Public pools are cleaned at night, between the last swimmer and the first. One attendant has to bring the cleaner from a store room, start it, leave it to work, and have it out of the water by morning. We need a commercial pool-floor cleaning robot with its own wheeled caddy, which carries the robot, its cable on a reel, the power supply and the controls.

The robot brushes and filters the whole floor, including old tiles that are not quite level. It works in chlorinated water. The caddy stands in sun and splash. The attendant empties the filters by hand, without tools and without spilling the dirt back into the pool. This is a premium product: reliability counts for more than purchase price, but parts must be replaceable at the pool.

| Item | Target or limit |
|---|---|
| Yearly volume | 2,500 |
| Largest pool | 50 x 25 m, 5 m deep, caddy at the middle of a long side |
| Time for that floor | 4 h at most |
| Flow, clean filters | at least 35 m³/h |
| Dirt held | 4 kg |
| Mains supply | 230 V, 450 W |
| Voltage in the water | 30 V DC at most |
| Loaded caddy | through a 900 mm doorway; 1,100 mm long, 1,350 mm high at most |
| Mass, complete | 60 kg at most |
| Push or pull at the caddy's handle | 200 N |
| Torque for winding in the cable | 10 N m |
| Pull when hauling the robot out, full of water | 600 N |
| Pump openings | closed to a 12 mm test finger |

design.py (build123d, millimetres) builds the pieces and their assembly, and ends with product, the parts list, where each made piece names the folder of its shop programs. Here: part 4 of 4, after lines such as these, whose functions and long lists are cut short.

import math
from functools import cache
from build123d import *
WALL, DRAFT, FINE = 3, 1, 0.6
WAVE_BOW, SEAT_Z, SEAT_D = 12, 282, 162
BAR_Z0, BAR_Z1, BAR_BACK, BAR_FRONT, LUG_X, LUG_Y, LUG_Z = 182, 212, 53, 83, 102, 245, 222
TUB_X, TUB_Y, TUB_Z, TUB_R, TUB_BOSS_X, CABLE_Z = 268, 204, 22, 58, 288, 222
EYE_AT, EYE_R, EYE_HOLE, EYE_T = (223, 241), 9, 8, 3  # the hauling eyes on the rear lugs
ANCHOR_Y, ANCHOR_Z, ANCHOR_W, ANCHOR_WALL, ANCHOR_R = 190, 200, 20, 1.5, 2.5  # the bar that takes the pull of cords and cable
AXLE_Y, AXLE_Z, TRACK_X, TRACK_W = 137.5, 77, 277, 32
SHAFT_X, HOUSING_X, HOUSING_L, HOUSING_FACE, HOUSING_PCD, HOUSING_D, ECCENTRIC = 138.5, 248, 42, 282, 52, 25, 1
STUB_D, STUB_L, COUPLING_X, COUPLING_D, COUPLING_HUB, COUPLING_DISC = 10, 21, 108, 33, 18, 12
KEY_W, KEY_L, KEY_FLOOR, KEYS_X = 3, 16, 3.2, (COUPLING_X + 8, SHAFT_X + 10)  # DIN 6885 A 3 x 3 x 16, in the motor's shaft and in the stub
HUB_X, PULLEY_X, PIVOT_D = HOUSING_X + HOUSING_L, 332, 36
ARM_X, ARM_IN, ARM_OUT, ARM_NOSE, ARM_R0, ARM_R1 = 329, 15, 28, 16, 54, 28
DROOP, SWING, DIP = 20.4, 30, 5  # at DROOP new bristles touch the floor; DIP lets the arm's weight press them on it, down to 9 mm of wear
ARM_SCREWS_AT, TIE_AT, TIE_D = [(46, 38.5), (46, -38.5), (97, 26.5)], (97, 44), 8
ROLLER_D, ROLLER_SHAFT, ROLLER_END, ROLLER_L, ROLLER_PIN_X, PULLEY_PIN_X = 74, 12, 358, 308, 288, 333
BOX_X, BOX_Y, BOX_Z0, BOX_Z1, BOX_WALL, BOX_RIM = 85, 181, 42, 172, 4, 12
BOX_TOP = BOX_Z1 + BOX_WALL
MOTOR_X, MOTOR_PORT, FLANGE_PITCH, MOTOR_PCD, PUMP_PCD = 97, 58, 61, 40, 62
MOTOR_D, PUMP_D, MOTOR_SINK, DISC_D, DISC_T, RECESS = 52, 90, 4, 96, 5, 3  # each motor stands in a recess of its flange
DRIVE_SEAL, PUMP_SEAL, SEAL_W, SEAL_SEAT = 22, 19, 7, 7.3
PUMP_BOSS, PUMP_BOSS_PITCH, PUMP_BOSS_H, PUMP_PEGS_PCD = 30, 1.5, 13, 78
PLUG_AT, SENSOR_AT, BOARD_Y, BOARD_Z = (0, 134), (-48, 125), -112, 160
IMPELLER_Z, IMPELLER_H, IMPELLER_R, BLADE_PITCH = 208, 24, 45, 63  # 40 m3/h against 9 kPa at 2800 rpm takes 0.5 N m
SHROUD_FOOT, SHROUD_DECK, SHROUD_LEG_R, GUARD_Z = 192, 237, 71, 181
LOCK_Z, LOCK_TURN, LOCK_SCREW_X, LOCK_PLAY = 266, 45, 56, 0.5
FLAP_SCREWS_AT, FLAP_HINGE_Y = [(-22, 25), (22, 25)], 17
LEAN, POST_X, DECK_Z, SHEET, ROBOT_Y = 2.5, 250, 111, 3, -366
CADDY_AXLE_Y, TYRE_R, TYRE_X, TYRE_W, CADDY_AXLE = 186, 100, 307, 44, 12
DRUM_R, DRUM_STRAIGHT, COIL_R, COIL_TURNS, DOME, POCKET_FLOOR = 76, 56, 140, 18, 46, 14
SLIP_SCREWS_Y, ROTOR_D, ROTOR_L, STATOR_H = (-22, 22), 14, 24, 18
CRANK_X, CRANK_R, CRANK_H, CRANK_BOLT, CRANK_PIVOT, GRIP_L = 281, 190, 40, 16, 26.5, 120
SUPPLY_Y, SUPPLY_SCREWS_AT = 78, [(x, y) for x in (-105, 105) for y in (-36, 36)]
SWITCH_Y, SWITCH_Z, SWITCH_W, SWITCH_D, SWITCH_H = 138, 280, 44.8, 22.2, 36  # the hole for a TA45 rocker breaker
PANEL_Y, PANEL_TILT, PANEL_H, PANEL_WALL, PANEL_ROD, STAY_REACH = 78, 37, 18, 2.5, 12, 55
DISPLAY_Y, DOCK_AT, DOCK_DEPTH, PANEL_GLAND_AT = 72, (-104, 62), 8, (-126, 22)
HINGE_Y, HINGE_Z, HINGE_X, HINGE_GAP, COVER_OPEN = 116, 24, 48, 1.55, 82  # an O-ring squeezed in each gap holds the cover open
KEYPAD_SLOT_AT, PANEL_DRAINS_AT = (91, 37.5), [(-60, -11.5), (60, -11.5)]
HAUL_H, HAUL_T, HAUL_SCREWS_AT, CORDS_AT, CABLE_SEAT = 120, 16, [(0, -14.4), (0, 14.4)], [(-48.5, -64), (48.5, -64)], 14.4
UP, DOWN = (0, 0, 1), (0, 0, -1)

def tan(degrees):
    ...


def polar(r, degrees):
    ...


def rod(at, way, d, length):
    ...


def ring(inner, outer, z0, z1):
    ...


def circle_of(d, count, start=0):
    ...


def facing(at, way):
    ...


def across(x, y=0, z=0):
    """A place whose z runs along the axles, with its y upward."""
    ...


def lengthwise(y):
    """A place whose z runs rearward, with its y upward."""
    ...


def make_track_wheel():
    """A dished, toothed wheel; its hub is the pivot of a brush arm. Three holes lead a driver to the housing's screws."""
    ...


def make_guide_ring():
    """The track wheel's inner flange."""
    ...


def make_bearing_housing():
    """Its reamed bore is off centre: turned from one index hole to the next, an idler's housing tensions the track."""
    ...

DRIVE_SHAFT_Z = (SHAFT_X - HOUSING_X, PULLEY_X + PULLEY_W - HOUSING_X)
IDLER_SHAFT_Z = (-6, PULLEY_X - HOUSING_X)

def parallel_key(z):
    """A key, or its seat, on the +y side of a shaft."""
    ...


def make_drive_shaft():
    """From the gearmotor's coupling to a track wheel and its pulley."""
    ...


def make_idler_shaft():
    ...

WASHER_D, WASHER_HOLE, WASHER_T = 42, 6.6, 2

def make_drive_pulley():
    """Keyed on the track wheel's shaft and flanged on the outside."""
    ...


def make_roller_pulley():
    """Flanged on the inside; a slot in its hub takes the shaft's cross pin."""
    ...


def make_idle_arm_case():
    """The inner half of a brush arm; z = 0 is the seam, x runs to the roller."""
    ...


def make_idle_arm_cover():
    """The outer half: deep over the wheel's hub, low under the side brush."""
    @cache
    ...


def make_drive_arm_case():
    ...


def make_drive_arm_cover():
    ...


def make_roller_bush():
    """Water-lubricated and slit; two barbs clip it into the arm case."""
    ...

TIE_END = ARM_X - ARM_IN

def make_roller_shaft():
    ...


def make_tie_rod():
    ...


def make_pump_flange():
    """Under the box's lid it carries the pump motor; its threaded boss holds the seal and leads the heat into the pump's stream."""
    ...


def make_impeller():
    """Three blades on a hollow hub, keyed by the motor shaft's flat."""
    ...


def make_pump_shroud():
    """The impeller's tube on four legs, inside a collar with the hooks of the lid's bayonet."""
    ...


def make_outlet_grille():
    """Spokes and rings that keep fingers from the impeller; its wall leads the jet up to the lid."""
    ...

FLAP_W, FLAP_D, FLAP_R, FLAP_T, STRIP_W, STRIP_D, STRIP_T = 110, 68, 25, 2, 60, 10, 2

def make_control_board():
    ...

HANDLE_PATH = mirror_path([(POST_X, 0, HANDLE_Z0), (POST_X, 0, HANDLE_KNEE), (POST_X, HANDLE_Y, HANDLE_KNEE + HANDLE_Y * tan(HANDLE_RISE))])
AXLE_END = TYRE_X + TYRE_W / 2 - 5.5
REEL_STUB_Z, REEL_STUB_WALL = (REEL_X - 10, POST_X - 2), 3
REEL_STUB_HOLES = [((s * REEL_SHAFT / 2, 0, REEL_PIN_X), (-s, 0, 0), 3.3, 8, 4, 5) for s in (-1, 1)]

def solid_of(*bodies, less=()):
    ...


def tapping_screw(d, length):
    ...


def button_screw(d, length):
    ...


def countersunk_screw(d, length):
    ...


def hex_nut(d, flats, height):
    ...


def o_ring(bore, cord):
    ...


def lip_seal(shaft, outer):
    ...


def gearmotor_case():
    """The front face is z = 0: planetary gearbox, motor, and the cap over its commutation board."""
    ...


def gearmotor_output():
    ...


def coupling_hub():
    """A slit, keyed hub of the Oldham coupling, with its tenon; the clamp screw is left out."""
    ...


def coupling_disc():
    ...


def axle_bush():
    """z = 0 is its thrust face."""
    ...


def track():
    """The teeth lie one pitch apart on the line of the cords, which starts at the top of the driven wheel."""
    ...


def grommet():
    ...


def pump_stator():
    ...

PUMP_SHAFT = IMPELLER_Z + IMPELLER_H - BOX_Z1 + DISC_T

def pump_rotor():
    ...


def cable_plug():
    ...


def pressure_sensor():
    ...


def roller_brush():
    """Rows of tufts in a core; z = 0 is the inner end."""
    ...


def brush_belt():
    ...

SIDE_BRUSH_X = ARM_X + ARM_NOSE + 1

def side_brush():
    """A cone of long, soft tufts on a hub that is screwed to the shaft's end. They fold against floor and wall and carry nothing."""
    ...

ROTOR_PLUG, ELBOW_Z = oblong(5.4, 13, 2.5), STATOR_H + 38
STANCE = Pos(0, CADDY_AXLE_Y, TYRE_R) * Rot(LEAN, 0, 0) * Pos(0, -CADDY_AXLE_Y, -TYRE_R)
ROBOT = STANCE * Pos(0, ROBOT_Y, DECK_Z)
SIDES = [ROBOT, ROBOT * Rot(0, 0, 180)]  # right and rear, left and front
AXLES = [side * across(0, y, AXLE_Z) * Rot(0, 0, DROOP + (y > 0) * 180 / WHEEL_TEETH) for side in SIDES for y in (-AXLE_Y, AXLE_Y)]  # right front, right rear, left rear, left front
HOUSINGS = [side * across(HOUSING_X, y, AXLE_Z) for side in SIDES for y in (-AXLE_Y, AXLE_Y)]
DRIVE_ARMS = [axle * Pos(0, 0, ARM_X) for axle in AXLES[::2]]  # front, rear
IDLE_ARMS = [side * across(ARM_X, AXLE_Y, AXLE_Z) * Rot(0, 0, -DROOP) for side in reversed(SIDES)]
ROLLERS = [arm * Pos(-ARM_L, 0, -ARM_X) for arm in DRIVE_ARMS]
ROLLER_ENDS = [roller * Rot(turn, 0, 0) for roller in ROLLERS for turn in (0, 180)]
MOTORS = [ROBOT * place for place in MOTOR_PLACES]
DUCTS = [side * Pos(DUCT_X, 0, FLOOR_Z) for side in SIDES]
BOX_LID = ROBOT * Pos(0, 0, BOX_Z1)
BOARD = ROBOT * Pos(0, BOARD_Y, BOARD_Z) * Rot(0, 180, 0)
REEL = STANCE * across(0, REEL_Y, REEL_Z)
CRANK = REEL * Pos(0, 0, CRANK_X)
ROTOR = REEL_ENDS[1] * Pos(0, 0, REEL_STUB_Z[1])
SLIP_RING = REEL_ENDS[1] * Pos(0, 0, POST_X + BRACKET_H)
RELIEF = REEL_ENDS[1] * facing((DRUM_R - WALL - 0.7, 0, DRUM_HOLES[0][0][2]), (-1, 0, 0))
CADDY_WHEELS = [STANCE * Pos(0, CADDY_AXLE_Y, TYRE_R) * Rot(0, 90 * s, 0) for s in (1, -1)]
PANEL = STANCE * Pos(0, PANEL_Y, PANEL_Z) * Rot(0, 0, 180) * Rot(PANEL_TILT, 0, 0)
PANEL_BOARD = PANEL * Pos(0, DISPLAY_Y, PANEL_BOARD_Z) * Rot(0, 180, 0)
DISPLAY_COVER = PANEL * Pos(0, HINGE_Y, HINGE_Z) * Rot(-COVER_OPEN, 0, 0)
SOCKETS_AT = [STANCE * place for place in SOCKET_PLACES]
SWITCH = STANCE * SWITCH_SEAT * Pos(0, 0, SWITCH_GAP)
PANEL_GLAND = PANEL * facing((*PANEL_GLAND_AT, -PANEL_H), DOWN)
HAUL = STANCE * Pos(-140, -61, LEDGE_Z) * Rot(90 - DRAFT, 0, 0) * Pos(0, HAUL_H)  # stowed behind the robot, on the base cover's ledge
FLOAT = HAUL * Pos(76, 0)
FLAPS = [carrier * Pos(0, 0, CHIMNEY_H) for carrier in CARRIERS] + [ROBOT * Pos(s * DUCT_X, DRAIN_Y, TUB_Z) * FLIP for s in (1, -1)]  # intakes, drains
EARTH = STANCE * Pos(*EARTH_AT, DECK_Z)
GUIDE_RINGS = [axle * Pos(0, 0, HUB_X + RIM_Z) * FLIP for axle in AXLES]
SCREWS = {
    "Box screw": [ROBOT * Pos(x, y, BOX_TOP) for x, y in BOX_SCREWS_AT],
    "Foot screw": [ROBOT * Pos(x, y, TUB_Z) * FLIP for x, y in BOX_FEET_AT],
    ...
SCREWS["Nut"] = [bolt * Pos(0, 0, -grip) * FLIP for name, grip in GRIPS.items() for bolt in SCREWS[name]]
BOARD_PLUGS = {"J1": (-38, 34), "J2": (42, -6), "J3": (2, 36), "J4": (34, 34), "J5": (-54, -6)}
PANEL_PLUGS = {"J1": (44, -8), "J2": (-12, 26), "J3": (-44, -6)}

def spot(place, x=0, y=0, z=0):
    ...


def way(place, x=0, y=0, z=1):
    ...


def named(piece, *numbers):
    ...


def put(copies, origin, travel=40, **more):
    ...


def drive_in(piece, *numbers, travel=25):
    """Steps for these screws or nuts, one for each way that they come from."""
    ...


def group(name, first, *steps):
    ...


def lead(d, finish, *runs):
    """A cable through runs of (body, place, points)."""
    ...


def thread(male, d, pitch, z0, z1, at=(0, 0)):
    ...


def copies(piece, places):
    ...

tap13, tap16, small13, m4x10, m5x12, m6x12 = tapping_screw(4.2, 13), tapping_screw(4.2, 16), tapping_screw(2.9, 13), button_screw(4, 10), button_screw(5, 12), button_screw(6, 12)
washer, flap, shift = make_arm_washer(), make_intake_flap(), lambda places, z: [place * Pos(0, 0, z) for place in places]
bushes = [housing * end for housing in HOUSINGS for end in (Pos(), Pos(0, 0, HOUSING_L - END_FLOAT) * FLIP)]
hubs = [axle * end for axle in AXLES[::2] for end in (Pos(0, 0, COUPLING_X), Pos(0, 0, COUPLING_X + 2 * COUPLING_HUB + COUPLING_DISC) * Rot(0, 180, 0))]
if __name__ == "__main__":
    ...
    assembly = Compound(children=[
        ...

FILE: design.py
        *copies(lip_seal(STUB_D, DRIVE_SEAL), shift(MOTORS, DISC_T - SEAL_SEAT)),  # Drive seal
        *copies(gearmotor_case(), shift(MOTORS, -MOTOR_SINK)),  # Gearmotor
        *copies(gearmotor_output(), [motor * Rot(0, 0, DROOP) for motor in shift(MOTORS, -MOTOR_SINK)]),  # Gearmotor shaft
        *copies(solid_of(ring(4.1, 7.2, 0, 1)), shift(SCREWS["Motor screw"], -1)),  # Motor screw seal
        *copies(button_screw(4, 16), SCREWS["Motor screw"]),  # Motor screw
        *copies(tap16, SCREWS["Flange screw"]),  # Flange screw
        BOX_LID * make_pump_flange(),  # Pump flange-1
        BOX_LID * Pos(0, 0, 0.75) * o_ring(34, 2),  # Pump O-ring-1
        *copies(hex_nut(PUMP_BOSS, 41, 7), SCREWS["Pump nut"]),  # Pump nut
        BOX_LID * Pos(0, 0, -DISC_T) * pump_stator(),  # Pump motor-1
        BOX_LID * Pos(0, 0, -DISC_T) * pump_rotor(),  # Pump shaft-1
        *copies(countersunk_screw(5, 12), SCREWS["Pump screw"]),  # Pump screw
        BOX_LID * Pos(0, 0, PUMP_BOSS_H - SEAL_SEAT) * lip_seal(8, PUMP_SEAL),  # Pump seal-1
        BOARD * make_control_board(),  # Control board-1
        *copies(tapping_screw(2.9, 9.5), SCREWS["Board screw"]),  # Board screw
        BOX_LID * Pos(*PLUG_AT, BOX_WALL) * cable_plug(),  # Cable plug-1
        BOX_LID * Pos(*PLUG_AT, BOX_WALL + 0.75) * o_ring(22, 2),  # Plug O-ring-1
        ROBOT * lengthwise(TUB_Y + (CABLE_Z - TUB_Z) * tan(FINE) - WALL) * Pos(0, CABLE_Z) * grommet(),  # Grommet-1
        BOX_LID * Pos(*SENSOR_AT, -0.75) * o_ring(14, 2),  # Sensor O-ring-1
        BOX_LID * Pos(*SENSOR_AT) * pressure_sensor(),  # Pressure sensor-1
        *copies(hex_nut(12, 18, 10.8), SCREWS["Sensor nut"]),  # Sensor nut
        ROBOT * Pos(0, 0, IMPELLER_Z) * make_impeller(),  # Impeller-1
        *copies(m4x10, SCREWS["Impeller screw"]),  # Impeller screw
        ROBOT * make_pump_shroud(),  # Pump shroud-1
        *copies(tap16, SCREWS["Shroud screw"]),  # Shroud screw
        ROBOT * Pos(0, 0, SHROUD_DECK) * make_outlet_grille(),  # Outlet grille-1
        *copies(tap13, SCREWS["Grille screw"]),  # Grille screw
        *copies(make_bearing_housing(), HOUSINGS),  # Bearing housing
        *copies(axle_bush(), bushes),  # Axle bush
        *copies(tap13, SCREWS["Housing screw"]),  # Housing screw
        *copies(make_drive_shaft(), shift(AXLES[::2], HOUSING_X)),  # Drive shaft
        *copies(make_idler_shaft(), shift(AXLES[1::2], HOUSING_X)),  # Idler shaft
        *copies(coupling_hub(), hubs),  # Coupling
        *copies(coupling_disc(), shift(AXLES[::2], COUPLING_X + COUPLING_HUB)),  # Coupling disc
        *copies(solid_of(parallel_key(0)), [axle * Pos(0, 0, x) for axle in AXLES[::2] for x in KEYS_X]),  # Key
        *copies(make_track_wheel(), shift(AXLES, HUB_X)),  # Track wheel
        *copies(make_guide_ring(), GUIDE_RINGS),  # Guide ring
        *copies(small13, SCREWS["Ring screw"]),  # Ring screw
        *copies(track(), [side * across(TRACK_X, 0, AXLE_Z) for side in SIDES]),  # Track
        *copies(make_drive_pulley(), shift(AXLES[::2], PULLEY_X)),  # Drive pulley
        *copies(washer, shift(SCREWS["Axle screw"], -WASHER_T)),  # Arm washer
        *copies(m6x12, SCREWS["Axle screw"]),  # Axle screw
        *copies(make_drive_arm_case(), DRIVE_ARMS),  # Drive arm case
        *copies(make_drive_arm_cover(), DRIVE_ARMS),  # Drive arm cover
        *copies(make_idle_arm_case(), IDLE_ARMS),  # Idle arm case
        *copies(make_idle_arm_cover(), IDLE_ARMS),  # Idle arm cover
        *copies(small13, SCREWS["Arm screw"]),  # Arm screw
        *copies(brush_belt(), shift(AXLES[::2], PULLEY_X + 0.25)),  # Brush belt
        *copies(make_tie_rod(), [arm * Pos(-TIE_AT[0], TIE_AT[1], -ARM_X) for arm in DRIVE_ARMS]),  # Tie rod
        *copies(m4x10, SCREWS["Tie screw"]),  # Tie screw
        *copies(make_roller_bush(), shift(ROLLER_ENDS, TIE_END)),  # Roller bush
        *copies(make_roller_shaft(), ROLLERS),  # Roller shaft
        *copies(roller_brush(), shift(ROLLER_ENDS, 2)),  # Roller brush
        *copies(solid_of(rod((0, 0, 0), UP, 3, 32)), [end * facing((-16, 0, ROLLER_PIN_X), (1, 0, 0)) for end in ROLLER_ENDS]),  # Roller pin
        *copies(make_roller_pulley(), shift(ROLLERS, PULLEY_X)),  # Roller pulley
        *copies(solid_of(rod((0, 0, 0), UP, 3, 18)), [roller * facing((-9, 0, PULLEY_PIN_X), (1, 0, 0)) for roller in ROLLERS]),  # Pulley pin
        *copies(side_brush(), shift(ROLLER_ENDS, SIDE_BRUSH_X)),  # Side brush
        *copies(m5x12, SCREWS["Brush screw"]),  # Brush screw
    ])

    YELLOW, BLACK, GREY, WHITE, STEEL = "#f7b500 plastic", "#18181a plastic", "#b9bbb9 paint", "#eeeeea plastic", "stainless steel 316"
    TUBE, PLATE, ACETAL, NYLON = "aluminium 6061-T6", "aluminium 5052-H32", "acetal (POM)", "PA6-GF30"
    made = [
        ("ASA", YELLOW, ["Chassis", "Top frame", "Lid", "Side shell", "Drive arm case", "Drive arm cover", "Idle arm case", "Idle arm cover",
                         "Base cover", "Panel front", "Panel back", "Remote top", "Remote base"]),
        ("ABS", YELLOW, ["Pump shroud", "Intake duct"]),
        ("PP", BLACK, ["Outlet ring", "Outlet grille", "Side grip", "Bumper", "Hauling grip", "Cable saddle"]),
        ("PP", YELLOW, ["Reel flange", "Drum half"]),
        ("PP", WHITE, ["Screen", "Bag carrier"]),
        ("PP-GF30", BLACK, ["Motor box", "Box lid", "Bearing housing"]),
        (TUBE, "dark grey anodised aluminium", ["Motor flange", "Pump flange"]),
        ("PP-GF30", WHITE, ["Impeller"]),
        (NYLON, BLACK, ["Bolt bracket", "Nut bracket", "Left hub cover", "Right hub cover", "Bar clamp", "Crank", "Crank grip", "Cable clamp"]),
        (ACETAL, BLACK, ["Track wheel", "Guide ring", "Lock ring"]),
        (ACETAL, WHITE, ["Drive pulley", "Roller pulley", "Roller bush"]),
        ("TPU", BLACK, ["Flow rail"]),
        ("PC", "#1c1c1e plastic", ["Display cover"]),
        ("foam", WHITE, ["Trim float"]),
        ("foam", "#1f62c4 plastic", ["Cable float"]),
        ("foam", "black rubber", ["Drag washer", "Panel gasket"]),
        ("rubber EPDM", "black rubber", ["Foot", "Intake flap", "Rotor bush"]),
        (STEEL, STEEL, ["Drive shaft", "Idler shaft", "Roller shaft", "Tie rod", "Arm washer", "Flap strip", "Caddy axle", "Reel shaft", "Reel stub", "Hauling bar", "Bar plate", "Hauling eye"]),
        (TUBE, GREY, ["Base loop", "Post", "Post sleeve", "Cross beam", "Axle stay", "Axle tube", "Crossbar"]),
        ("stainless steel 304", GREY, ["Handle", "Panel rod", "Panel stay"]),
        (PLATE, GREY, ["Deck", "Base plate"]),
        ("FR4", "green plastic", ["Control board", "Panel board"]),
    ]
    pieces = {name: {"folder": name.lower().replace(" ", "_"), "material": material, "finish": finish} for material, finish, names in made for name in names}
    pieces |= {"Hub washer": dict(pieces["Arm washer"]), "Drain flap": dict(pieces["Intake flap"])}
    standard = {
        "TAPPING 4.2x13": ["Grille screw", "Housing screw", "Bumper screw", "Cover screw"],
        "TAPPING 4.2x16": ["Box screw", "Flange screw", "Shroud screw", "Duct screw", "Shell screw"], "TAPPING 4.2x19": ["Foot screw"],
        "TAPPING 2.9x13": ["Flap screw", "Arm screw", "Ring screw", "Lock screw", "Panel screw", "Saddle screw", "Slip ring screw"], "TAPPING 2.9x9.5": ["Board screw"],
        "ISO7380 M4x10": ["Impeller screw", "Tie screw", "Supply screw"], "ISO7380 M4x16": ["Motor screw"], "ISO7380 M5x12": ["Brush screw"], "ISO7380 M5x16": ["Anchor bolt"],
        "ISO7380 M6x12": ["Axle screw", "Wheel screw"], "ISO7380 M5x40": ["Handle bolt", "Crank bolt"], "ISO7380 M5x45": ["Bracket bolt"], "ISO7380 M5x60": ["Nose bolt"],
        "ISO7380 M5x55": ["Clamp bolt", "Pivot bolt", "Cable bolt"], "ISO7380 M4x12": ["Earth screw"], "ISO4032 M4": ["Earth nut"], "ISO10642 M5x12": ["Pump screw"], "ISO4762 M4x5": ["Stub screw"],
        "ISO7040 M5": ["Nut"], "ISO7040 M6": ["Reel nut"], "ISO7089 M6": ["Reel washer"], "ISO4032 M12": ["Sensor nut"], "ROD M6x370": ["Reel rod"],
        "ISO2338 8x32": ["Reel pin"], "ISO2338 3x32": ["Roller pin"], "ISO2338 3x18": ["Pulley pin"],
    }
    pieces |= {name: {"bought": size, "material": STEEL, "finish": STEEL} for size, names in standard.items() for name in names}
    GEARMOTOR = "brushless motor 24 V (20 to 30 V) 35 W with 81:1 planetary gearbox, 33 rpm, 6 N m, Hall sensors and driver built in"
    PUMP = "brushless pump motor 24 V (20 to 30 V) 180 W, 2800 rpm anticlockwise seen on the shaft, 0.6 N m, on two ball bearings, with driver built in"
    OLDHAM = "Oldham coupling 10 to 10, 33 x 48, keyed stainless clamp hubs, acetal disc, 9 N m rated, 18 at peak, for 2 mm of offset"
    SLIP, WHEEL, KEYS = "capsule slip ring, 4 ways, 20 A", "solid rubber wheel 200 x 44, plain bore 12", "membrane keypad, six keys, ending in a JST PHR-7 housing"
    bought = [  # piece, as sold, material, finish, grams, threads
        ("Gearmotor", GEARMOTOR, "aluminium 6061-T6", "aluminium", 1250, [thread(False, 4, 0.7, 0, -9, at) for at in circle_of(MOTOR_PCD, 4, 45)]),
        ("Gearmotor shaft", GEARMOTOR, STEEL, STEEL, 25, []),
        ("Pump motor", PUMP, "aluminium 6061-T6", "dark grey paint", 2500, [thread(False, 5, 0.8, 0, -11, at) for at in circle_of(PUMP_PCD, 4)]),
        ("Pump shaft", PUMP, STEEL, STEEL, 26, [thread(False, 4, 0.7, PUMP_SHAFT, PUMP_SHAFT - 10)]),
        ("Drive seal", "twin-lip shaft seal 10 x 22 x 7, NBR", "rubber NBR", "black rubber", 4, []),
        ("Pump seal", "twin-lip shaft seal 8 x 19 x 7, NBR", "rubber NBR", "black rubber", 3, []),
        ("Box O-ring", "O-ring 325 x 3, NBR", "rubber NBR", "black rubber", 9, []),
        ("Flange O-ring", "ORING 58x2.5", "rubber NBR", "black rubber", 1, []),
        ("Pump O-ring", "ORING 34x2", "rubber NBR", "black rubber", 0.4, []),
        ("Lock O-ring", "EPDM sponge cord ring 134 x 3.5", "foam", "black rubber", 2, []),
        ("Hinge O-ring", "ORING 3x2", "rubber EPDM", "black rubber", 0.06, []),
        ("Grip O-ring", "ORING 5x2", "rubber EPDM", "black rubber", 0.08, []),
        ("Plug O-ring", "ORING 22x2", "rubber NBR", "black rubber", 0.3, []),
        ("Sensor O-ring", "ORING 14x2", "rubber NBR", "black rubber", 0.2, []),
        ("Motor screw seal", "bonded sealing washer M4, stainless with NBR lip", STEEL, STEEL, 0.2, []),
        ("Pump nut", "thin lock nut M30 x 1.5, 41 across flats", STEEL, STEEL, 42, [thread(False, PUMP_BOSS, PUMP_BOSS_PITCH, 0, 7)]),
        ("Coupling", OLDHAM, STEEL, STEEL, 115, []),
        ("Coupling disc", OLDHAM, ACETAL, BLACK, 11, []),
        ("Axle bush", "flanged polymer bush 15 x 17 x 12, for running in water", ACETAL, "#3c3c3e plastic", 1.2, []),
        ("Track", "endless toothed belt 32 T10/1010, polyurethane with aramid cords and grip backing", "TPU", "#c9b21c plastic", 215, []),
        ("Key", "parallel key DIN 6885 A 3 x 3 x 16", STEEL, STEEL, 1.1, []),
        ("Grommet", "split grommet for 15 mm cable and a 22 hole", "rubber EPDM", "black rubber", 2, []),
        ("Cable relief", "ribbed strain relief bush for 15 mm cable and a 20 hole", "PA6", BLACK, 4, []),
        ("Cable spacer", "spacer sleeve 8 x 20 for M5", STEEL, STEEL, 4.5, []),
        ("Hinge pin", "knurled pin 3 x 8", STEEL, STEEL, 0.4, []),
        ("Earth washer", "serrated washer DIN 6798 A 4.3", STEEL, STEEL, 0.1, []),
        ("Earth tag", "ring terminal M4 for 2.5 mm2", "copper", "copper", 1, []),
        ("Cable plug", "sealed elbow cable plug M20, 4 poles, 20 A, IP68", "PA6", BLACK, 60, [thread(True, 20, 1.5, 0, -14)]),
        ("Pressure sensor", "filter pressure sensor with EPDM diaphragm, M12 stem, 5 V", "PA6", WHITE, 15, [thread(True, 12, 1.75, 0, 18)]),
        ("Filter bag", "polyester filter bag, 50 micron, with elastic collar and zip", "fabric", "white fabric", 110, []),
        ("Roller brush", "nylon roller brush 74 x 308, bore 12", "PA6", "#101010 plastic", 380, []),
        ("Brush belt", "toothed belt HTD 400-5M-9, polyurethane with aramid cords", "TPU", BLACK, 11, []),
        ("Side brush", "nylon cone brush 100 with soft 0.2 mm bristles, bore 12", "PA6", "#101010 plastic", 55, []),
        ("Tyre", WHEEL, "rubber", "black rubber", 620, []),
        ("Wheel hub", WHEEL, "PP", "#77787a plastic", 160, []),
        ("Post plug", "ribbed tube plug 28", "LDPE", BLACK, 5, []),
        ("Beam plug", "ribbed tube plug 50 x 25", "LDPE", BLACK, 6, []),
        ("Robot strap", "polyester hook-and-loop strap 25 x 500", "fabric", "black fabric", 15, []),
        ("Wound cable", "floating pool cable 50 m, 4 cores, 2 x 4 mm2 and data pair", "TPE", "#1f62c4 plastic", 7500, []),
        ("Power supply", "isolated switching power supply 230 V to 29 V 450 W, SELV, IP67, with fuse, current limit, remote off and 12 V 0.5 A standby output", "aluminium 6061-T6", "aluminium", 2400,
         [thread(False, 4, 0.7, 0, 10, at) for at in SUPPLY_SCREWS_AT]),
        ("Mains switch", "snap-in rocker switch with 4 A thermal circuit breaker, 2 poles, 250 V, with splash cap", "PA6", BLACK, 35, []),
        ("Switch gasket", "closed-cell panel gasket 56 x 32 x 2 for the rocker switch", "foam", "black rubber", 0.4, []),
        ("Panel socket", "panel socket M12, 5 poles, IP67", "PA6", "#8a8c8e plastic", 10, [thread(True, 12, 1.5, 0, -9)]),
        ("Panel gland", "cable gland M12 for 3 to 6.5 mm cable", "PA6", "#8a8c8e plastic", 4, [thread(True, 12, 1.5, 0, -9)]),
        ("Mains inlet", "mains inlet M20, 3 poles, 250 V 10 A, IP67", "PA6", BLACK, 20, [thread(True, 20, 1.5, 0, -9)]),
        ("Output socket", "panel socket M20, 4 poles, 20 A, IP67", "PA6", BLACK, 20, [thread(True, 20, 1.5, 0, -9)]),
        ("Gland nut", "lock nut M12 x 1.5", "PA6", BLACK, 1, [thread(False, 12, 1.5, 0, 4)]),
        ("Socket nut", "lock nut M20 x 1.5", "PA6", BLACK, 2, [thread(False, 20, 1.5, 0, 5)]),
        ("Panel plug", "keyed cable plug M12, 5 poles", "PA6", BLACK, 12, []),
        ("Output plug", "keyed cable plug, 4 poles, 20 A", "PA6", BLACK, 30, []),
        ("Elbow plug", "keyed elbow plug, 4 poles, 20 A", "PA6", BLACK, 45, []),
        ("Rotor plug", "keyed flat plug, 2 poles for 20 A and 2 for data", "PA6", BLACK, 3, []),
        ("Slip ring stator", SLIP, "PA6", BLACK, 70, []),
        ("Slip ring rotor", SLIP, "PA6", BLACK, 20, []),
        ("Display", "graphic LCD module 128 x 64, 5 V, serial", "glass", "#6f7f70 plastic", 60, []),
        ("Display bezel", "self-adhesive display bezel 128 x 75", "PC", "#2a2a2c plastic", 7, []),
        ("Keypad", KEYS, "PET", "#cfd2d6 plastic", 14, []),
        ("Power keys", KEYS, "PET", "#e2452f plastic", 2, []),
        ("Remote keypad", "radio transmitter module 433 MHz with five keys and coin cell, sealed in a silicone boot, IP67", "silicone", "#cfd2d6 plastic", 18, []),
    ]
    for name, sold_as, material, finish, grams, threads in bought:
        pieces[name] = {"bought": sold_as, "material": material, "finish": finish, "grams": grams} | ({"threads": threads} if threads else {})
    for name, ends, d, depth in [("Drive shaft", DRIVE_SHAFT_Z[1:], 6, 14), ("Idler shaft", IDLER_SHAFT_Z[1:], 6, 14), ("Roller shaft", (-ROLLER_END, ROLLER_END), 5, 12),
                                 ("Tie rod", (-TIE_END, TIE_END), 4, 10), ("Caddy axle", (-AXLE_END, AXLE_END), 6, 14)]:
        pieces[name]["threads"] = [thread(False, d, {4: 0.7, 5: 0.8, 6: 1}[d], z, z - math.copysign(depth, z)) for z in ends]
    pieces["Pump flange"]["threads"] = [thread(True, PUMP_BOSS, PUMP_BOSS_PITCH, PUMP_BOSS_H, 2.4)]
    pieces["Reel stub"]["threads"] = [{"male": False, "d": 4, "pitch": 0.7, "from": list(at), "to": list(Vector(at) + Vector(along) * REEL_STUB_WALL)} for at, along, *_ in REEL_STUB_HOLES]

    def every(piece):
        return named(piece, *range(1, len(SCREWS[piece]) + 1))

    def axle_body(k):
        return [f"Track wheel-{k}", f"Arm washer-{k}", f"Axle screw-{k}", f"Guide ring-{k}", *named("Ring screw", *range(6 * k - 5, 6 * k + 1))]

    bodies = {"caddy": ["Base plate-1"], "right wheel": ["Tyre-1", "Wheel hub-1"], "left wheel": ["Tyre-2", "Wheel hub-2"]}
    bodies["reel"] = ["Wound cable-1", "Reel shaft-1", "Crank-1", "Slip ring rotor-1", *every("Reel nut"), *named("Reel washer", 1, 2, 3, 4), "Cable relief-1", "Crank bolt-1", "Pivot bolt-1", "Nut-13", "Nut-14"]
    bodies["reel"] += ["Reel pin-1", "Reel stub-1", "Rotor plug-1"] + [f"{piece}-{k}" for piece in ("Reel flange", "Drum half", "Reel rod", "Stub screw", "Drag washer", "Rotor bush", "Grip O-ring") for k in (1, 2)]
    bodies |= {"crank grip": ["Crank grip-1"], "display cover": ["Display cover-1"], "lid": ["Lid-1"],
               "lid lock": ["Outlet ring-1", "Lock ring-1", "Lock O-ring-1", *every("Lock screw")], "impeller": ["Pump shaft-1", "Impeller-1", "Impeller screw-1"]}
    bodies["robot"] = [f"{piece}-1" for piece in ("Chassis", "Top frame", "Motor box", "Box O-ring", "Box lid", "Pump motor", "Pump seal", "Control board", "Cable plug",
                                                  "Pressure sensor", "Sensor nut", "Pump shroud", "Outlet grille", "Plug O-ring", "Sensor O-ring", "Grommet",
                                                  "Pump flange", "Pump O-ring", "Pump nut", "Hauling bar")]
    bodies["robot"] += [f"{piece}-{k}" for k in (1, 2) for piece in ("Side shell", "Side grip", "Bumper", "Intake duct", "Intake flap", "Drain flap", "Filter bag",
                                                                     "Screen", "Motor flange", "Flange O-ring", "Drive seal", "Gearmotor", "Track",
                                                                     "Bag carrier", "Flow rail", "Bar plate", "Hauling eye", "Cable clamp", "Cable bolt", "Cable spacer")]
    bodies["robot"] += [copy for piece in ("Box", "Foot", "Flange", "Motor", "Pump", "Shroud", "Grille", "Duct", "Flap", "Housing", "Shell", "Bumper") for copy in every(piece + " screw")]
    bodies["robot"] += ["Socket nut-3", *named("Nut", *range(19, 25))] + [f"{piece}-{k}" for piece in ("Axle bush", "Motor screw seal") for k in range(1, 9)]
    bodies["robot"] += [f"{piece}-{k}" for piece in ("Board screw", "Trim float", "Bearing housing", "Flap strip", "Anchor bolt") for k in range(1, 5)]

    X, BACK, TOP = [1, 0, 0], way(STANCE, 0, 1, 0), way(STANCE)
    LEFT, FRONT, BELOW = [-1, 0, 0], way(STANCE, 0, -1, 0), way(STANCE, 0, 0, -1)
    FACE, REAR = way(PANEL), way(PANEL, 0, 0, -1)

    OFF_DECK = 500  # the rear roller has passed the ramp's crest

    def hinge(name, on, place, axis=X, **more):
        return {"name": name, "type": "hinge", "on": on, "moves": name, "at": spot(place), "axis": axis, **more}

    joints = [
        # The robot stands free on the deck and drives off on its tracks
        {"name": "travel", "type": "slide", "on": "caddy", "moves": "robot", "at": spot(ROBOT), "axis": FRONT, "range": [0, OFF_DECK], "loose": True},
        hinge("right wheel", "caddy", CADDY_WHEELS[0] * Pos(0, 0, TYRE_X)),
        hinge("left wheel", "caddy", CADDY_WHEELS[1] * Pos(0, 0, TYRE_X)),
        hinge("reel", "caddy", REEL, holds_by=["Drag washer-1", "Nut bracket-1"]),
        hinge("crank grip", "reel", CRANK * Pos(0, -CRANK_R, CRANK_PIVOT), way(CRANK, -1, 0, 0), range=[0, 90], holds_by=["Grip O-ring-1", "Crank grip-1"]),
        hinge("display cover", "caddy", DISPLAY_COVER, way(PANEL, 1, 0, 0), range=[COVER_OPEN - 90, COVER_OPEN], holds_by=["Hinge O-ring-1", "Display cover-1"]),
        hinge("impeller", "robot", ROBOT * Pos(0, 0, IMPELLER_Z), TOP),
        {"name": "lid", "type": "slide", "on": "robot", "moves": "lid", "at": spot(ROBOT, 0, 0, SEAT_Z), "axis": TOP, "range": [0, 120], "comes_out": True, "after": {"lid lock": LOCK_TURN}, "holds_by": "hand"},
        hinge("lid lock", "lid", ROBOT * Pos(0, 0, SEAT_Z), BELOW, range=[0, LOCK_TURN], holds_by=["Lock O-ring-1", "Lid-1"]),
    ]
    stops = [{"joint": "crank grip", "at": at, "between": ["Crank grip-1", "Crank-1"]} for at in (0, 90)]
    stops += [{"joint": "lid lock", "at": at, "between": ["Lock ring-1", "Pump shroud-1"]} for at in (0, LOCK_TURN)]
    stops += [{"joint": "display cover", "at": COVER_OPEN - 90, "between": ["Display cover-1", "Panel front-1"]}, {"joint": "display cover", "at": COVER_OPEN, "between": ["Display cover-1", "Keypad-1"]},
              {"joint": "lid", "at": 0, "between": ["Lid-1", "Top frame-1"]}]
    couples, drives = [], [{"joint": "impeller", "by": ["Pump motor-1", "Pump shaft-1"], "rated": 0.6, "peak": 1.2, "speed": 16800}]
    joins = [["Base plate-1", copy, "weld"] for copy in ("Base loop-1", "Cross beam-1", "Axle stay-1", "Axle stay-2", "Axle tube-1", "Post sleeve-1", "Post sleeve-2")]  # TIG
    joins += [["Base loop-1", "Cross beam-1", "weld"], ["Deck-1", "Base loop-1", "weld"], ["Deck-1", "Base plate-1", "weld"], ["Panel rod-1", "Handle-1", "weld"], ["Panel stay-1", "Panel rod-1", "weld"],
              ["Mains switch-1", "Base cover-1", "snap"], ["Cable relief-1", "Drum half-2", "press"], ["Grommet-1", "Chassis-1", "press"],
              ["Display-1", "Panel front-1", "glue"], ["Display bezel-1", "Panel front-1", "glue"], ["Keypad-1", "Panel front-1", "glue"],
              ["Remote base-1", "Panel front-1", "rests"], ["Hauling grip-1", "Base cover-1", "rests"], ["Pump seal-1", "Pump flange-1", "press"],
              ["Reel pin-1", "Reel shaft-1", "press"], ["Panel gasket-1", "Panel back-1", "glue"]]
    # Each plug is pushed in and locked by its own ring
    joins += [["Panel plug-1", "Panel socket-1", "press"], ["Output plug-1", "Output socket-1", "press"], ["Elbow plug-1", "Slip ring stator-1", "press"],
              ["Rotor plug-1", "Slip ring rotor-1", "press"]]
    joins += [[f"Rotor bush-{k}", copy, "press"] for k in (1, 2) for copy in ("Reel stub-1", "Slip ring rotor-1")]
    # A bag's elastic collar grips its carrier's chimney
    joins += [[f"Filter bag-{k}", f"Bag carrier-{k}", "press"] for k in (1, 2)] + [[f"Bag carrier-{k}", f"Intake duct-{k}", "rests"] for k in (1, 2)]
    # The screws in the ends of axles, rollers, tie rods and pump shaft go in with thread locker, which is not listed
    joins += [[f"Trim float-{k}", "Chassis-1", "press"] for k in range(1, 5)]
    joins += [[f"Axle bush-{k}", f"Bearing housing-{(k + 1) // 2}", "press"] for k in range(1, 9)]
    motor_steps, axle_steps, arm_steps, filter_steps = [], [], [], []
    for k, side, end, out, other in ((1, "right", "front", X, LEFT), (2, "left", "rear", LEFT, X)):
        driven, idle, far = 2 * k - 1, 2 * k, 6 - 2 * k  # this side's axles, and the one opposite the driven one
        pair = (2 * k - 1, 2 * k)
        bodies[f"{side} track"] = [f"Gearmotor shaft-{k}", f"Drive shaft-{k}", *named("Coupling", *pair), f"Coupling disc-{k}", *named("Key", *pair), f"Drive pulley-{k}", *axle_body(driven)]
        bodies[f"{side} idler"] = [f"Idler shaft-{k}", *axle_body(idle)]
        bodies[f"{end} arm"] = [f"{piece}-{k}" for piece in ("Drive arm case", "Drive arm cover", "Idle arm case", "Idle arm cover", "Tie rod", "Brush belt")]
        bodies[f"{end} arm"] += named("Arm screw", *range(6 * k - 5, 6 * k + 1)) + named("Tie screw", *pair) + named("Roller bush", *pair)
        bodies[f"{end} roller"] = [f"Roller shaft-{k}", f"Roller pulley-{k}", f"Pulley pin-{k}"] + [f"{piece}-{n}" for piece in ("Roller brush", "Roller pin", "Side brush", "Brush screw") for n in pair]
        joints += [hinge(f"{side} track", "robot", AXLES[driven - 1] * Pos(0, 0, HUB_X)), hinge(f"{side} idler", "robot", AXLES[idle - 1] * Pos(0, 0, HUB_X)),
                   hinge(f"{end} arm", "robot", AXLES[driven - 1], other, range=[-DIP, SWING], holds_by="load", after={"travel": OFF_DECK}),
                   hinge(f"{end} roller", f"{end} arm", ROLLERS[k - 1])]
        stops += [{"joint": f"{end} arm", "at": at, "between": [f"Drive arm case-{k}", f"Side shell-{k}"]} for at in (-DIP, SWING)]
        couples += [{"follows": f"{side} idler", "drive": f"{side} track", "between": [f"Track wheel-{idle}", f"Track wheel-{driven}"], "belt": f"Track-{k}"},
                    {"follows": f"{end} roller", "drive": f"{side} track", "between": [f"Roller pulley-{k}", f"Drive pulley-{k}"], "belt": f"Brush belt-{k}"}]
        drives.append({"joint": f"{side} track", "by": [f"Gearmotor-{k}", f"Gearmotor shaft-{k}"], "rated": 6, "peak": 12, "speed": 198})
        joins += [[f"Post sleeve-{k}", "Cross beam-1", "weld"], [f"Post-{k}", f"Post sleeve-{k}", "weld"], [f"Axle stay-{k}", "Cross beam-1", "weld"], [f"Axle stay-{k}", "Axle tube-1", "weld"],
                  [f"Bar plate-{k}", "Hauling bar-1", "weld"], [f"Hauling eye-{k}", "Hauling bar-1", "weld"],
                  [f"Post plug-{k}", f"Post-{k}", "press"], [f"Robot strap-{k}", "Handle-1", "press"], [f"Beam plug-{k}", "Cross beam-1", "press"], [f"Foot-{k}", "Base loop-1", "snap"], [f"Hinge pin-{k}", "Panel front-1", "press"],
                  [f"Drive seal-{k}", f"Motor flange-{k}", "press"], [f"Coupling-{pair[0]}", f"Gearmotor shaft-{k}", "clamp"], [f"Coupling-{pair[1]}", f"Drive shaft-{k}", "clamp"],
                  [f"Pulley pin-{k}", f"Roller shaft-{k}", "press"], [f"Roller bush-{pair[0]}", f"Drive arm case-{k}", "snap"], [f"Roller bush-{pair[1]}", f"Idle arm case-{k}", "snap"]]
        joins += [[f"Roller pin-{n}", f"Roller shaft-{k}", "press"] for n in pair]
        four, keyed = range(4 * k - 3, 4 * k + 1), way(AXLES[driven - 1], 0, 1, 0)
        motor_steps += [group(f"{side} motor", f"Motor flange-{k}", put(f"Drive seal-{k}", out), put([f"Gearmotor-{k}", f"Gearmotor shaft-{k}"], other, 50),
                              put(named("Motor screw seal", *four), out), *drive_in("Motor screw", *four), put(f"Key-{pair[0]}", keyed, 10), put(f"Flange O-ring-{k}", other, 150)),
                        put(f"@{side} motor", out, 160), *drive_in("Flange screw", *four)]
        axle_steps += [put([*named("Coupling", *pair), f"Coupling disc-{k}"], out, 30), group(f"{side} shaft", f"Drive shaft-{k}", put(f"Key-{pair[1]}", keyed, 10)), put(f"@{side} shaft", out, 240)]
        for n in pair:
            axle_steps += [group(f"bearings {n}", f"Bearing housing-{n}", put(f"Axle bush-{2 * n - 1}", other, 15), put(f"Axle bush-{2 * n}", out, 15)),
                           put(f"@bearings {n}", out, 100), *drive_in("Housing screw", 3 * n - 2, 3 * n - 1, 3 * n)]
        axle_steps += [put(f"Idler shaft-{k}", other, 90),
                       group(f"{side} wheels", f"Track-{k}", put(named("Track wheel", *pair), out), put(named("Guide ring", *pair), other), *drive_in("Ring screw", *range(12 * k - 11, 12 * k + 1))),
                       put(f"@{side} wheels", out, 75)]
        filter_steps += [group(f"{side} filter", f"Bag carrier-{k}", put(f"Intake flap-{k}", TOP, 110), put(f"Flap strip-{k}", TOP, 110), *drive_in("Flap screw", *pair), put(f"Filter bag-{k}", TOP, 230)),
                         put(f"@{side} filter", TOP, 250)]
        along_pin = way(ROLLERS[k - 1], 1, 0, 0)
        arm_steps += [group(f"{end} drive arm", f"Drive arm case-{k}", put(f"Roller bush-{pair[0]}", other, 20)), put(f"@{end} drive arm", out),
                      group(f"{end} brushes", f"Roller shaft-{k}", put(f"Roller brush-{pair[0]}", out, 360), put(f"Roller brush-{pair[1]}", other, 360), put(named("Roller pin", *pair), along_pin, 60)),
                      put(f"@{end} brushes", other, 60), put(f"Tie rod-{k}", other),
                      group(f"{end} idle arm", f"Idle arm case-{k}", put(f"Roller bush-{pair[1]}", out, 20)), put(f"@{end} idle arm", other, 55), *drive_in("Tie screw", *pair),
                      put(f"Pulley pin-{k}", way(ROLLERS[k - 1], -1, 0, 0)), put(f"Roller pulley-{k}", out), put(f"Brush belt-{k}", out), put(f"Drive pulley-{k}", out),
                      put(f"Arm washer-{driven}", out), put(f"Arm washer-{far}", other), *drive_in("Axle screw", driven, far),
                      put(f"Drive arm cover-{k}", out), put(f"Idle arm cover-{k}", other), *drive_in("Arm screw", *range(6 * k - 5, 6 * k + 1), travel=45),
                      put(f"Side brush-{pair[0]}", out), put(f"Side brush-{pair[1]}", other), *drive_in("Brush screw", *pair, travel=60)]

    def from_both_sides(piece, travel=40):
        return [put(f"{piece}-1", X, travel), put(f"{piece}-2", LEFT, travel)]

    def two(piece, origin, travel=40):
        return put(named(piece, 1, 2), origin, travel)

    motor_unit = group(
        "motor unit", "Motor box-1", *motor_steps, put("Box O-ring-1", TOP),
        group("pump lid", "Box lid-1", put("Pump O-ring-1", BELOW),
              group("pump", "Pump flange-1", put("Pump seal-1", TOP), put(["Pump motor-1", "Pump shaft-1"], BELOW, 80), *drive_in("Pump screw")), put("@pump", BELOW, 100), *drive_in("Pump nut", travel=65),
              put("Control board-1", BELOW), *drive_in("Board screw", 1, 2, 3, 4), put("Sensor O-ring-1", BELOW), put("Pressure sensor-1", BELOW), *drive_in("Sensor nut"),
              put("Plug O-ring-1", TOP), put("Cable plug-1", TOP), *drive_in("Socket nut", 3)),
        put("@pump lid", TOP, 130), *drive_in("Box screw"), put("Impeller-1", TOP), *drive_in("Impeller screw"),
        put("Pump shroud-1", TOP, 60), *drive_in("Shroud screw", travel=70), put("Outlet grille-1", TOP, 50), *drive_in("Grille screw", travel=50))
    robot = group(
        "cleaner", "Chassis-1", two("Intake duct", TOP, 260), two("Flow rail", BELOW), *drive_in("Duct screw"),
        two("Drain flap", BELOW), put(named("Flap strip", 3, 4), BELOW), *drive_in("Flap screw", 5, 6, 7, 8),
        motor_unit, put("@motor unit", TOP, 270), *drive_in("Foot screw"), *axle_steps, *arm_steps, two("Screen", TOP, 270),
        group("anchor", "Hauling bar-1", *from_both_sides("Bar plate"), two("Hauling eye", TOP), put("Cable clamp-1", TOP), put("Cable clamp-2", TOP), *drive_in("Cable bolt", travel=60),
              two("Cable spacer", BELOW), *drive_in("Nut", 23, 24)),
        put("@anchor", TOP, 120), *drive_in("Anchor bolt"),
        *[{"put": named("Nut", n, n + 1), "path": [way(SCREWS["Nut"][n - 1], 0, 0, 14), way(ROBOT, 0, -30, 0), way(ROBOT, 0, 0, 120)]} for n in (19, 21)],
        put(named("Trim float", 1, 2), X, 60), put(named("Trim float", 3, 4), LEFT, 60), put("Grommet-1", TOP), put("Top frame-1", TOP, 90), *from_both_sides("Side shell", 90), *drive_in("Shell screw", 1, 2, 3, 4, travel=90),
        *from_both_sides("Side grip", 80), *drive_in("Shell screw", 5, 6, 7, 8, travel=90), put("Bumper-1", BACK, 60), put("Bumper-2", FRONT, 60), *drive_in("Bumper screw"), *filter_steps,
        put("Lock ring-1", TOP, turn={"at": spot(ROBOT), "axis": BELOW, "angle": LOCK_TURN}), put("Lock O-ring-1", TOP), put("Lid-1", TOP, 60), put("Outlet ring-1", TOP), *drive_in("Lock screw"))
    order = [
        {"put": ["Base plate-1"]}, put("Cross beam-1", BELOW), put("Axle tube-1", BELOW), two("Axle stay", BELOW), put("Base loop-1", BELOW), put("Deck-1", TOP), two("Post sleeve", TOP), two("Post", TOP, 180),
        two("Post plug", BELOW, 20), *from_both_sides("Beam plug"), two("Foot", BELOW), put("Power supply-1", TOP), *drive_in("Supply screw"),
        *drive_in("Earth screw"), put("Earth washer-1", TOP), *drive_in("Earth nut", 1), put("Earth tag-1", TOP), *drive_in("Earth nut", 2),
        group("hood", "Base cover-1", put("Switch gasket-1", way(SWITCH)), put("Mains switch-1", way(SWITCH), 50), *[put(copy, way(place)) for copy, place in zip(("Panel socket-1", "Mains inlet-1", "Output socket-1"), SOCKETS_AT)],
              *drive_in("Gland nut", 1), *drive_in("Socket nut", 1, 2)),
        put("@hood", TOP, 250), *drive_in("Cover screw"), put("Caddy axle-1", X, 620), put(["Tyre-1", "Wheel hub-1"], X, 70), put(["Tyre-2", "Wheel hub-2"], LEFT, 70),
        *from_both_sides("Hub washer"), *drive_in("Wheel screw"),
        group("hoop", "Handle-1", put("Panel rod-1", TOP), put("Panel stay-1", FRONT),
              group("brace", "Crossbar-1", *from_both_sides("Bar clamp", 50)), put("@brace", BELOW, 270), *drive_in("Clamp bolt", travel=60), *drive_in("Nut", 15, 16, 17, 18, travel=14), two("Robot strap", BELOW, 160)),
        put("@hoop", TOP, 160), *drive_in("Handle bolt", travel=45), *drive_in("Nut", 1, 2, 3, 4, travel=12),
        put(named("Nut bracket", 1, 2), LEFT), put(named("Bolt bracket", 1, 2), X), *drive_in("Nut", 7, 8), *drive_in("Bracket bolt", 1, 2, travel=50),
        {"put": named("Nut", 5, 6), "path": [[-50, 0, 0], way(STANCE, 0, -200, 0)]}, {"put": named("Bracket bolt", 3, 4), "path": [[70, 0, 0], way(STANCE, 0, -200, 0)]},
        # The cable's cores are led through the relief and out of the left flange's hub before the drum is closed
        group("spool", "Drum half-1", put("Drum half-2", LEFT), put("Cable relief-1", way(RELIEF), 15), *from_both_sides("Reel flange"), two("Reel rod", X, 380),
              two("Reel washer", X), put(named("Reel washer", 3, 4), LEFT), *drive_in("Reel nut", travel=45), {"put": ["Wound cable-1"], "in_place": "wound"}),
        put("@spool", FRONT, 300), two("Drag washer", FRONT, 70), put("Reel shaft-1", X, 300), put("Reel pin-1", FRONT, 50),
        put("Reel stub-1", LEFT, 140), *drive_in("Stub screw"), put("Rotor bush-2", LEFT, 60), put("Rotor bush-1", LEFT, 60),
        {"group": "slip ring", "steps": [{"put": ["Slip ring stator-1", "Slip ring rotor-1"]}, put("Rotor plug-1", X, 15)]}, put("@slip ring", LEFT, 80), *drive_in("Slip ring screw"),
        group("right nose", "Right hub cover-1", *drive_in("Nut", 9, 10)), group("left nose", "Left hub cover-1", *drive_in("Nut", 11, 12)),
        put("@right nose", FRONT, 220), put("@left nose", FRONT, 220), *drive_in("Nose bolt", travel=65), put("Elbow plug-1", LEFT),
        group("winder", "Crank-1", put("Crank grip-1", X), two("Grip O-ring", way(CRANK, 0, 1, 0), 20), *drive_in("Pivot bolt", travel=65), *drive_in("Nut", 14)), put("@winder", X, 50), *drive_in("Crank bolt", 1, travel=65), *drive_in("Nut", 13),
        group("console", "Panel front-1", put("Display-1", REAR), put("Panel board-1", REAR), *drive_in("Board screw", 5, 6, 7, 8), put("Display bezel-1", FACE), put(["Keypad-1", "Power keys-1"], FACE),
              put("Display cover-1", FACE), two("Hinge O-ring", way(PANEL, 0, 1, 0), 15), put("Hinge pin-1", LEFT), put("Hinge pin-2", X)),
        group("console back", "Panel back-1", put("Panel gland-1", REAR), *drive_in("Gland nut", 2), put("Panel gasket-1", FACE)),
        {"put": ["@console back"], "turn": {"at": spot(PANEL), "axis": way(PANEL, 1, 0, 0), "angle": 50}, "path": [way(STANCE, 0, -12, 0), way(STANCE, 0, 0, 160)]},
        put("@console", FACE), *drive_in("Panel screw", *range(1, 8)),
        group("remote", "Remote top-1", put("Remote keypad-1", REAR), put("Remote base-1", REAR), *drive_in("Panel screw", 8, 9)), put("@remote", FACE),
        put("Panel plug-1", way(SOCKETS_AT[0]), 15), put("Output plug-1", way(SOCKETS_AT[2]), 15),
        group("hauler", "Hauling grip-1", put("Cable saddle-1", way(HAUL)), *drive_in("Saddle screw")), put("@hauler", TOP),
        robot, put("@cleaner", TOP, 60), {"put": ["Cable float-1"], "in_place": "threaded"},
    ]

    # Rails: 230 V mains, 2.2 A, inlet > two-pole breaker > supply; earth from the inlet to the frame's stud and on to the supply.
    # 29 V, 15.5 A at most, under the 30 V that is allowed in a pool, from the supply by the dark lead, slip ring and floating cable (0.43 ohm) to J1 of the
    # control board: 24 V arrive at the working 11.6 A, 23.6 V at the 12.5 A to which that board holds the total.
    # 12 V standby, 0.5 A, to the panel by the orange lead. The data pair runs from socket to socket. 5 V and 3.3 V are made on the boards.
    # Pump motor, 8.6 A: J4. Gearmotors, 1.5 A, 3 A at peak: J2 right, J3 left; each lead has power, speed, direction and Hall pulses. Pressure sensor: J5.
    # Gyro and compass are on the board. The power key switches the 29 V off, which cuts all drives; so does the mains switch.
    # Leads that cross from box to lid or from base to hood lie in loops, long enough to be plugged in with lid or hood held 150 clear.
    def plug(ref, *rest):
        return ("robot", BOARD, [(*BOARD_PLUGS[ref], z) for z in rest])
    cables = [
        lead(15, "#1f62c4 plastic", ("caddy", STANCE, [(-80, -228, 740), (-80, -230, 650), (-90, -214, 520), (-128, -215, 425), (-185, -148, 388), (-236, -84, 348), (-226, -60, 284)]),
             ("caddy", HAUL, [(-24, 0, 0), (0, 0, 0)]), ("caddy", FLOAT, [(-50, 0, 0), (0, 0, 0), (50, 0, 0)]), ("caddy", STANCE, [(22, -56, 285), (18, -64, 326), (2, -95, 338)]),
             ("robot", ROBOT, [(0, 245, CABLE_Z + 2), (0, 215, CABLE_Z), (0, ANCHOR_Y, CABLE_Z), (0, PLUG_AT[1] + 40, CABLE_Z)])),
        lead(8, "#1b2340 rubber", ("caddy", SLIP_RING, [(0, -56, ELBOW_Z), (0, -110, ELBOW_Z)]), ("caddy", STANCE, [(-340, -112, 555), (-368, -136, 440), (-376, -112, 345), (-350, -40, 275), (-300, 42, 248)]), ("caddy", SOCKETS_AT[2], [(0, 0, 85), (0, 0, 48)])),
        lead(5, "#f08a10 plastic", ("caddy", SOCKETS_AT[0], [(0, 0, 48), (0, 0, 68)]),
             ("caddy", STANCE, [(238, 32, 270), (240, 40, 350), (250, 54, 395), (250, 54, 425), (238, 36, 540), (232, 32, 700), (230, 20, 900), (229, 6, 990), (216, 8, 1014), (165, 24, 1013)]),
             ("caddy", PANEL_GLAND, [(0, 0, 34), (0, 0, 14), (0, 0, -9)])),
        lead(6, "black rubber", ("caddy", SOCKETS_AT[1], [(0, 0, -9), (0, 0, -30)]), ("caddy", STANCE, [(66, 112, 212), (24, 130, 208)]), ("caddy", SWITCH, [(10, 0, -56), (10, 0, -SWITCH_H)])),
        lead(6, "black rubber", ("caddy", SWITCH, [(-10, 0, -SWITCH_H), (-10, 0, -56)]),
             ("caddy", STANCE, [(-50, 114, 200), (-90, 105, 225), (-60, 100, 260), (10, 95, 262), (45, 96, 232), (12, 103, 196), (0, 105, DECK_Z + 48)])),
        lead(8, "black rubber", ("caddy", STANCE, [(-80, 55, DECK_Z + 48), (-66, 60, 192), (-15, 68, 186), (40, 68, 200), (34, 66, 240), (-40, 60, 240)]), ("caddy", SOCKETS_AT[2], [(0, 0, -35), (0, 0, -9)])),
        lead(5, "black rubber", ("caddy", STANCE, [(80, 45, DECK_Z + 48), (70, 40, 188), (10, 28, 188), (-46, 24, 198), (-40, 22, 228), (30, 24, 230)]), ("caddy", SOCKETS_AT[0], [(0, 0, -30), (0, 0, -9)])),
        lead(3, "black rubber", ("caddy", SOCKETS_AT[0], [(0, 0, -9)]), ("caddy", STANCE, [(105, 34, 255), (0, 42, 262), (-105, 52, 255)]), ("caddy", SOCKETS_AT[2], [(0, 0, -9)])),
        lead(3, "#9ac21c plastic", ("caddy", SOCKETS_AT[1], [(0, 0, -9)]), ("caddy", STANCE, [(122, 72, 256), (90, 72, 286), (36, 74, 288), (50, 68, 258), (98, 62, 220), (128, 82, 182), (133, 86, 130)]), ("caddy", EARTH, [(0, 23, 7), (0, 16, 5.7)])),
        lead(3, "#9ac21c plastic", ("caddy", EARTH, [(0, 16, 5.7), (-1, 28, 7)]), ("caddy", STANCE, [(128, 100, 124), (120, 104, 130)])),
        lead(5, "#1f62c4 plastic", ("reel", ROTOR, [(0, 0, -ROTOR_L - 18), (0, 0, -70)]),
             ("reel", REEL, [(0, 0, -145), (30, 8, -105), (32, 35, -62), (-8, 40, -52), (-28, 18, -84), (-46, 0, -110), (-DRUM_R, 0, -110)])),
        lead(7, "black rubber", ("robot", ROBOT, [(*PLUG_AT, BOX_TOP - 14), (10, 120, 135), (54, 62, 122), (58, -20, 118), (48, -66, 116)]), plug("J1", 32, 12)),
        lead(5, "black rubber", ("robot", ROBOT, [(-42, -AXLE_Y, AXLE_Z), (-60, -134, 84), (-54, -100, 94), (-20, -82, 86), (25, -84, 88), (44, -104, 108), (22, -128, 118), (-22, -124, 116)]), plug("J2", 26, 10)),
        lead(5, "black rubber", ("robot", ROBOT, [(42, AXLE_Y, AXLE_Z), (60, 138, 92), (42, 140, 116), (-10, 138, 114), (-46, 116, 110), (-34, 82, 92), (20, 78, 88), (52, 50, 92),
                                                  (56, 0, 90), (50, -50, 94), (22, -68, 102)]), plug("J3", 36, 10)),
        lead(6, "black rubber", ("robot", ROBOT, [(-24, -38, 80), (-34, -66, 92)]), plug("J4", 36, 12)),
        lead(3, "black rubber", ("robot", ROBOT, [(*SENSOR_AT, BOX_Z1 - 22), (-34, 104, 132), (35, 80, 136), (58, 25, 135), (60, -70, 132)]), plug("J5", 22, 8)),
        lead(4, "black rubber", ("caddy", PANEL_GLAND, [(0, 0, -9)]), ("caddy", PANEL, [(-118, 30, 0), (-80, 52, -6)]), ("caddy", PANEL_BOARD, [(*PANEL_PLUGS["J1"], 8)])),
        lead(1, "grey plastic", ("caddy", PANEL, [(*KEYPAD_SLOT_AT, PANEL_H), (90, 38, 6), (72, 56, -6)]), ("caddy", PANEL_BOARD, [(*PANEL_PLUGS["J3"], 8)])),
        lead(1, "grey plastic", ("caddy", PANEL, [(48, DISPLAY_Y + 14, 11), (64, DISPLAY_Y + 14, 7), (62, DISPLAY_Y + 18, -5), (34, DISPLAY_Y + 24, -10)]), ("caddy", PANEL_BOARD, [(*PANEL_PLUGS["J2"], 8)])),
    ]
    # Two hauling cords, each tied through an eye and knotted in the grip
    for s, knot, slack in ((-1, CORDS_AT[0], [(-110, -82, 345), (-124, -73, 294), (-168, -88, 245)]), (1, CORDS_AT[1], [(98, -82, 345), (84, -71, 296), (62, -72, 244), (-10, -76, 185), (-70, -80, 188)])):
        loop = [(s * (LUG_X + x), EYE_AT[0] + 0.6 * (13 - out), EYE_AT[1] + 0.8 * (13 - out)) for out, x in (polar(13, 45 * k) for k in range(-4, 4))]
        cables.append(lead(4, "black fabric", ("robot", ROBOT, loop), ("caddy", STANCE, slack), ("caddy", HAUL, [(*knot, 12), (*knot, 0), (*knot, -HAUL_T)])))
    roll = math.degrees(120 / AXLE_Z)
    product = {
        "name": "Commercial pool cleaning robot on its reel caddy",
        "yearly": 2500,
        "pieces": pieces, "bodies": bodies, "joins": joins, "joints": joints, "stops": stops, "couples": couples, "drives": drives, "cables": cables, "order": order,
        "limbs": [{"name": f"flap {k}", "of": copy, "box": [[-FLAP_W, -FLAP_D, -1], [FLAP_W, FLAP_HINGE_Y, FLAP_T + 1]], "at": spot(place, 0, FLAP_HINGE_Y, FLAP_T), "axis": way(place, -1, 0, 0), "range": [0, lift]}
                  for k, (copy, place, lift) in enumerate(zip(named("Intake flap", 1, 2) + named("Drain flap", 1, 2), FLAPS, (60, 60, 20, 20)), 1)],
        "tools": [{"on": "Chassis-1", "at": spot(ROBOT, 0, 0, 120), "payload_kg": 4}],  # the dirt in the two bags, an estimate
        "show": [
            {"move": {"reel": 180, "right track": roll, "left track": roll, "travel": 120, "front arm": -DIP, "impeller": 1440, "flap 1": 50, "flap 2": 50}, "seconds": 2, "steady": True},
            {"move": {"front arm": 25, "rear arm": 25, "impeller": 2160}, "seconds": 0.8},
            {"move": {"front arm": -DIP, "rear arm": 0, "impeller": 2880}, "seconds": 0.8},
            {"move": {"reel": 0, "right track": 0, "left track": 0, "travel": 0, "front arm": 0, "impeller": 4320, "flap 1": 0, "flap 2": 0}, "seconds": 2, "steady": True},
            {"move": {"lid lock": LOCK_TURN, "display cover": 75}, "seconds": 0.6},
            {"move": {"lid": 110}, "seconds": 0.8},
        ],
        "spec": {"grams": 50000, "volts": 230, "watts": 450,
                 "loads": [{"on": "Handle-1", "newtons": 200, "way": BACK, "at": spot(STANCE, 0, *HANDLE_PATH[2][1:])}, {"joint": "reel", "newton_metres": 10},
                           *[{"on": f"Hauling eye-{k}", "newtons": 300, "way": way(ROBOT, 0, *polar(1, 30)), "at": spot(ROBOT, s * LUG_X, *EYE_AT)} for k, s in ((1, 1), (2, -1))]],  # the robot, full of water
                 "flows": [{"of": "water", "bar": 0.1, "in": spot(DUCTS[0], 0, 0, 5), "out": spot(ROBOT, 35, 25, SEAT_Z), "open": {"flap 1": 50}, "bore": 20}]},
    }
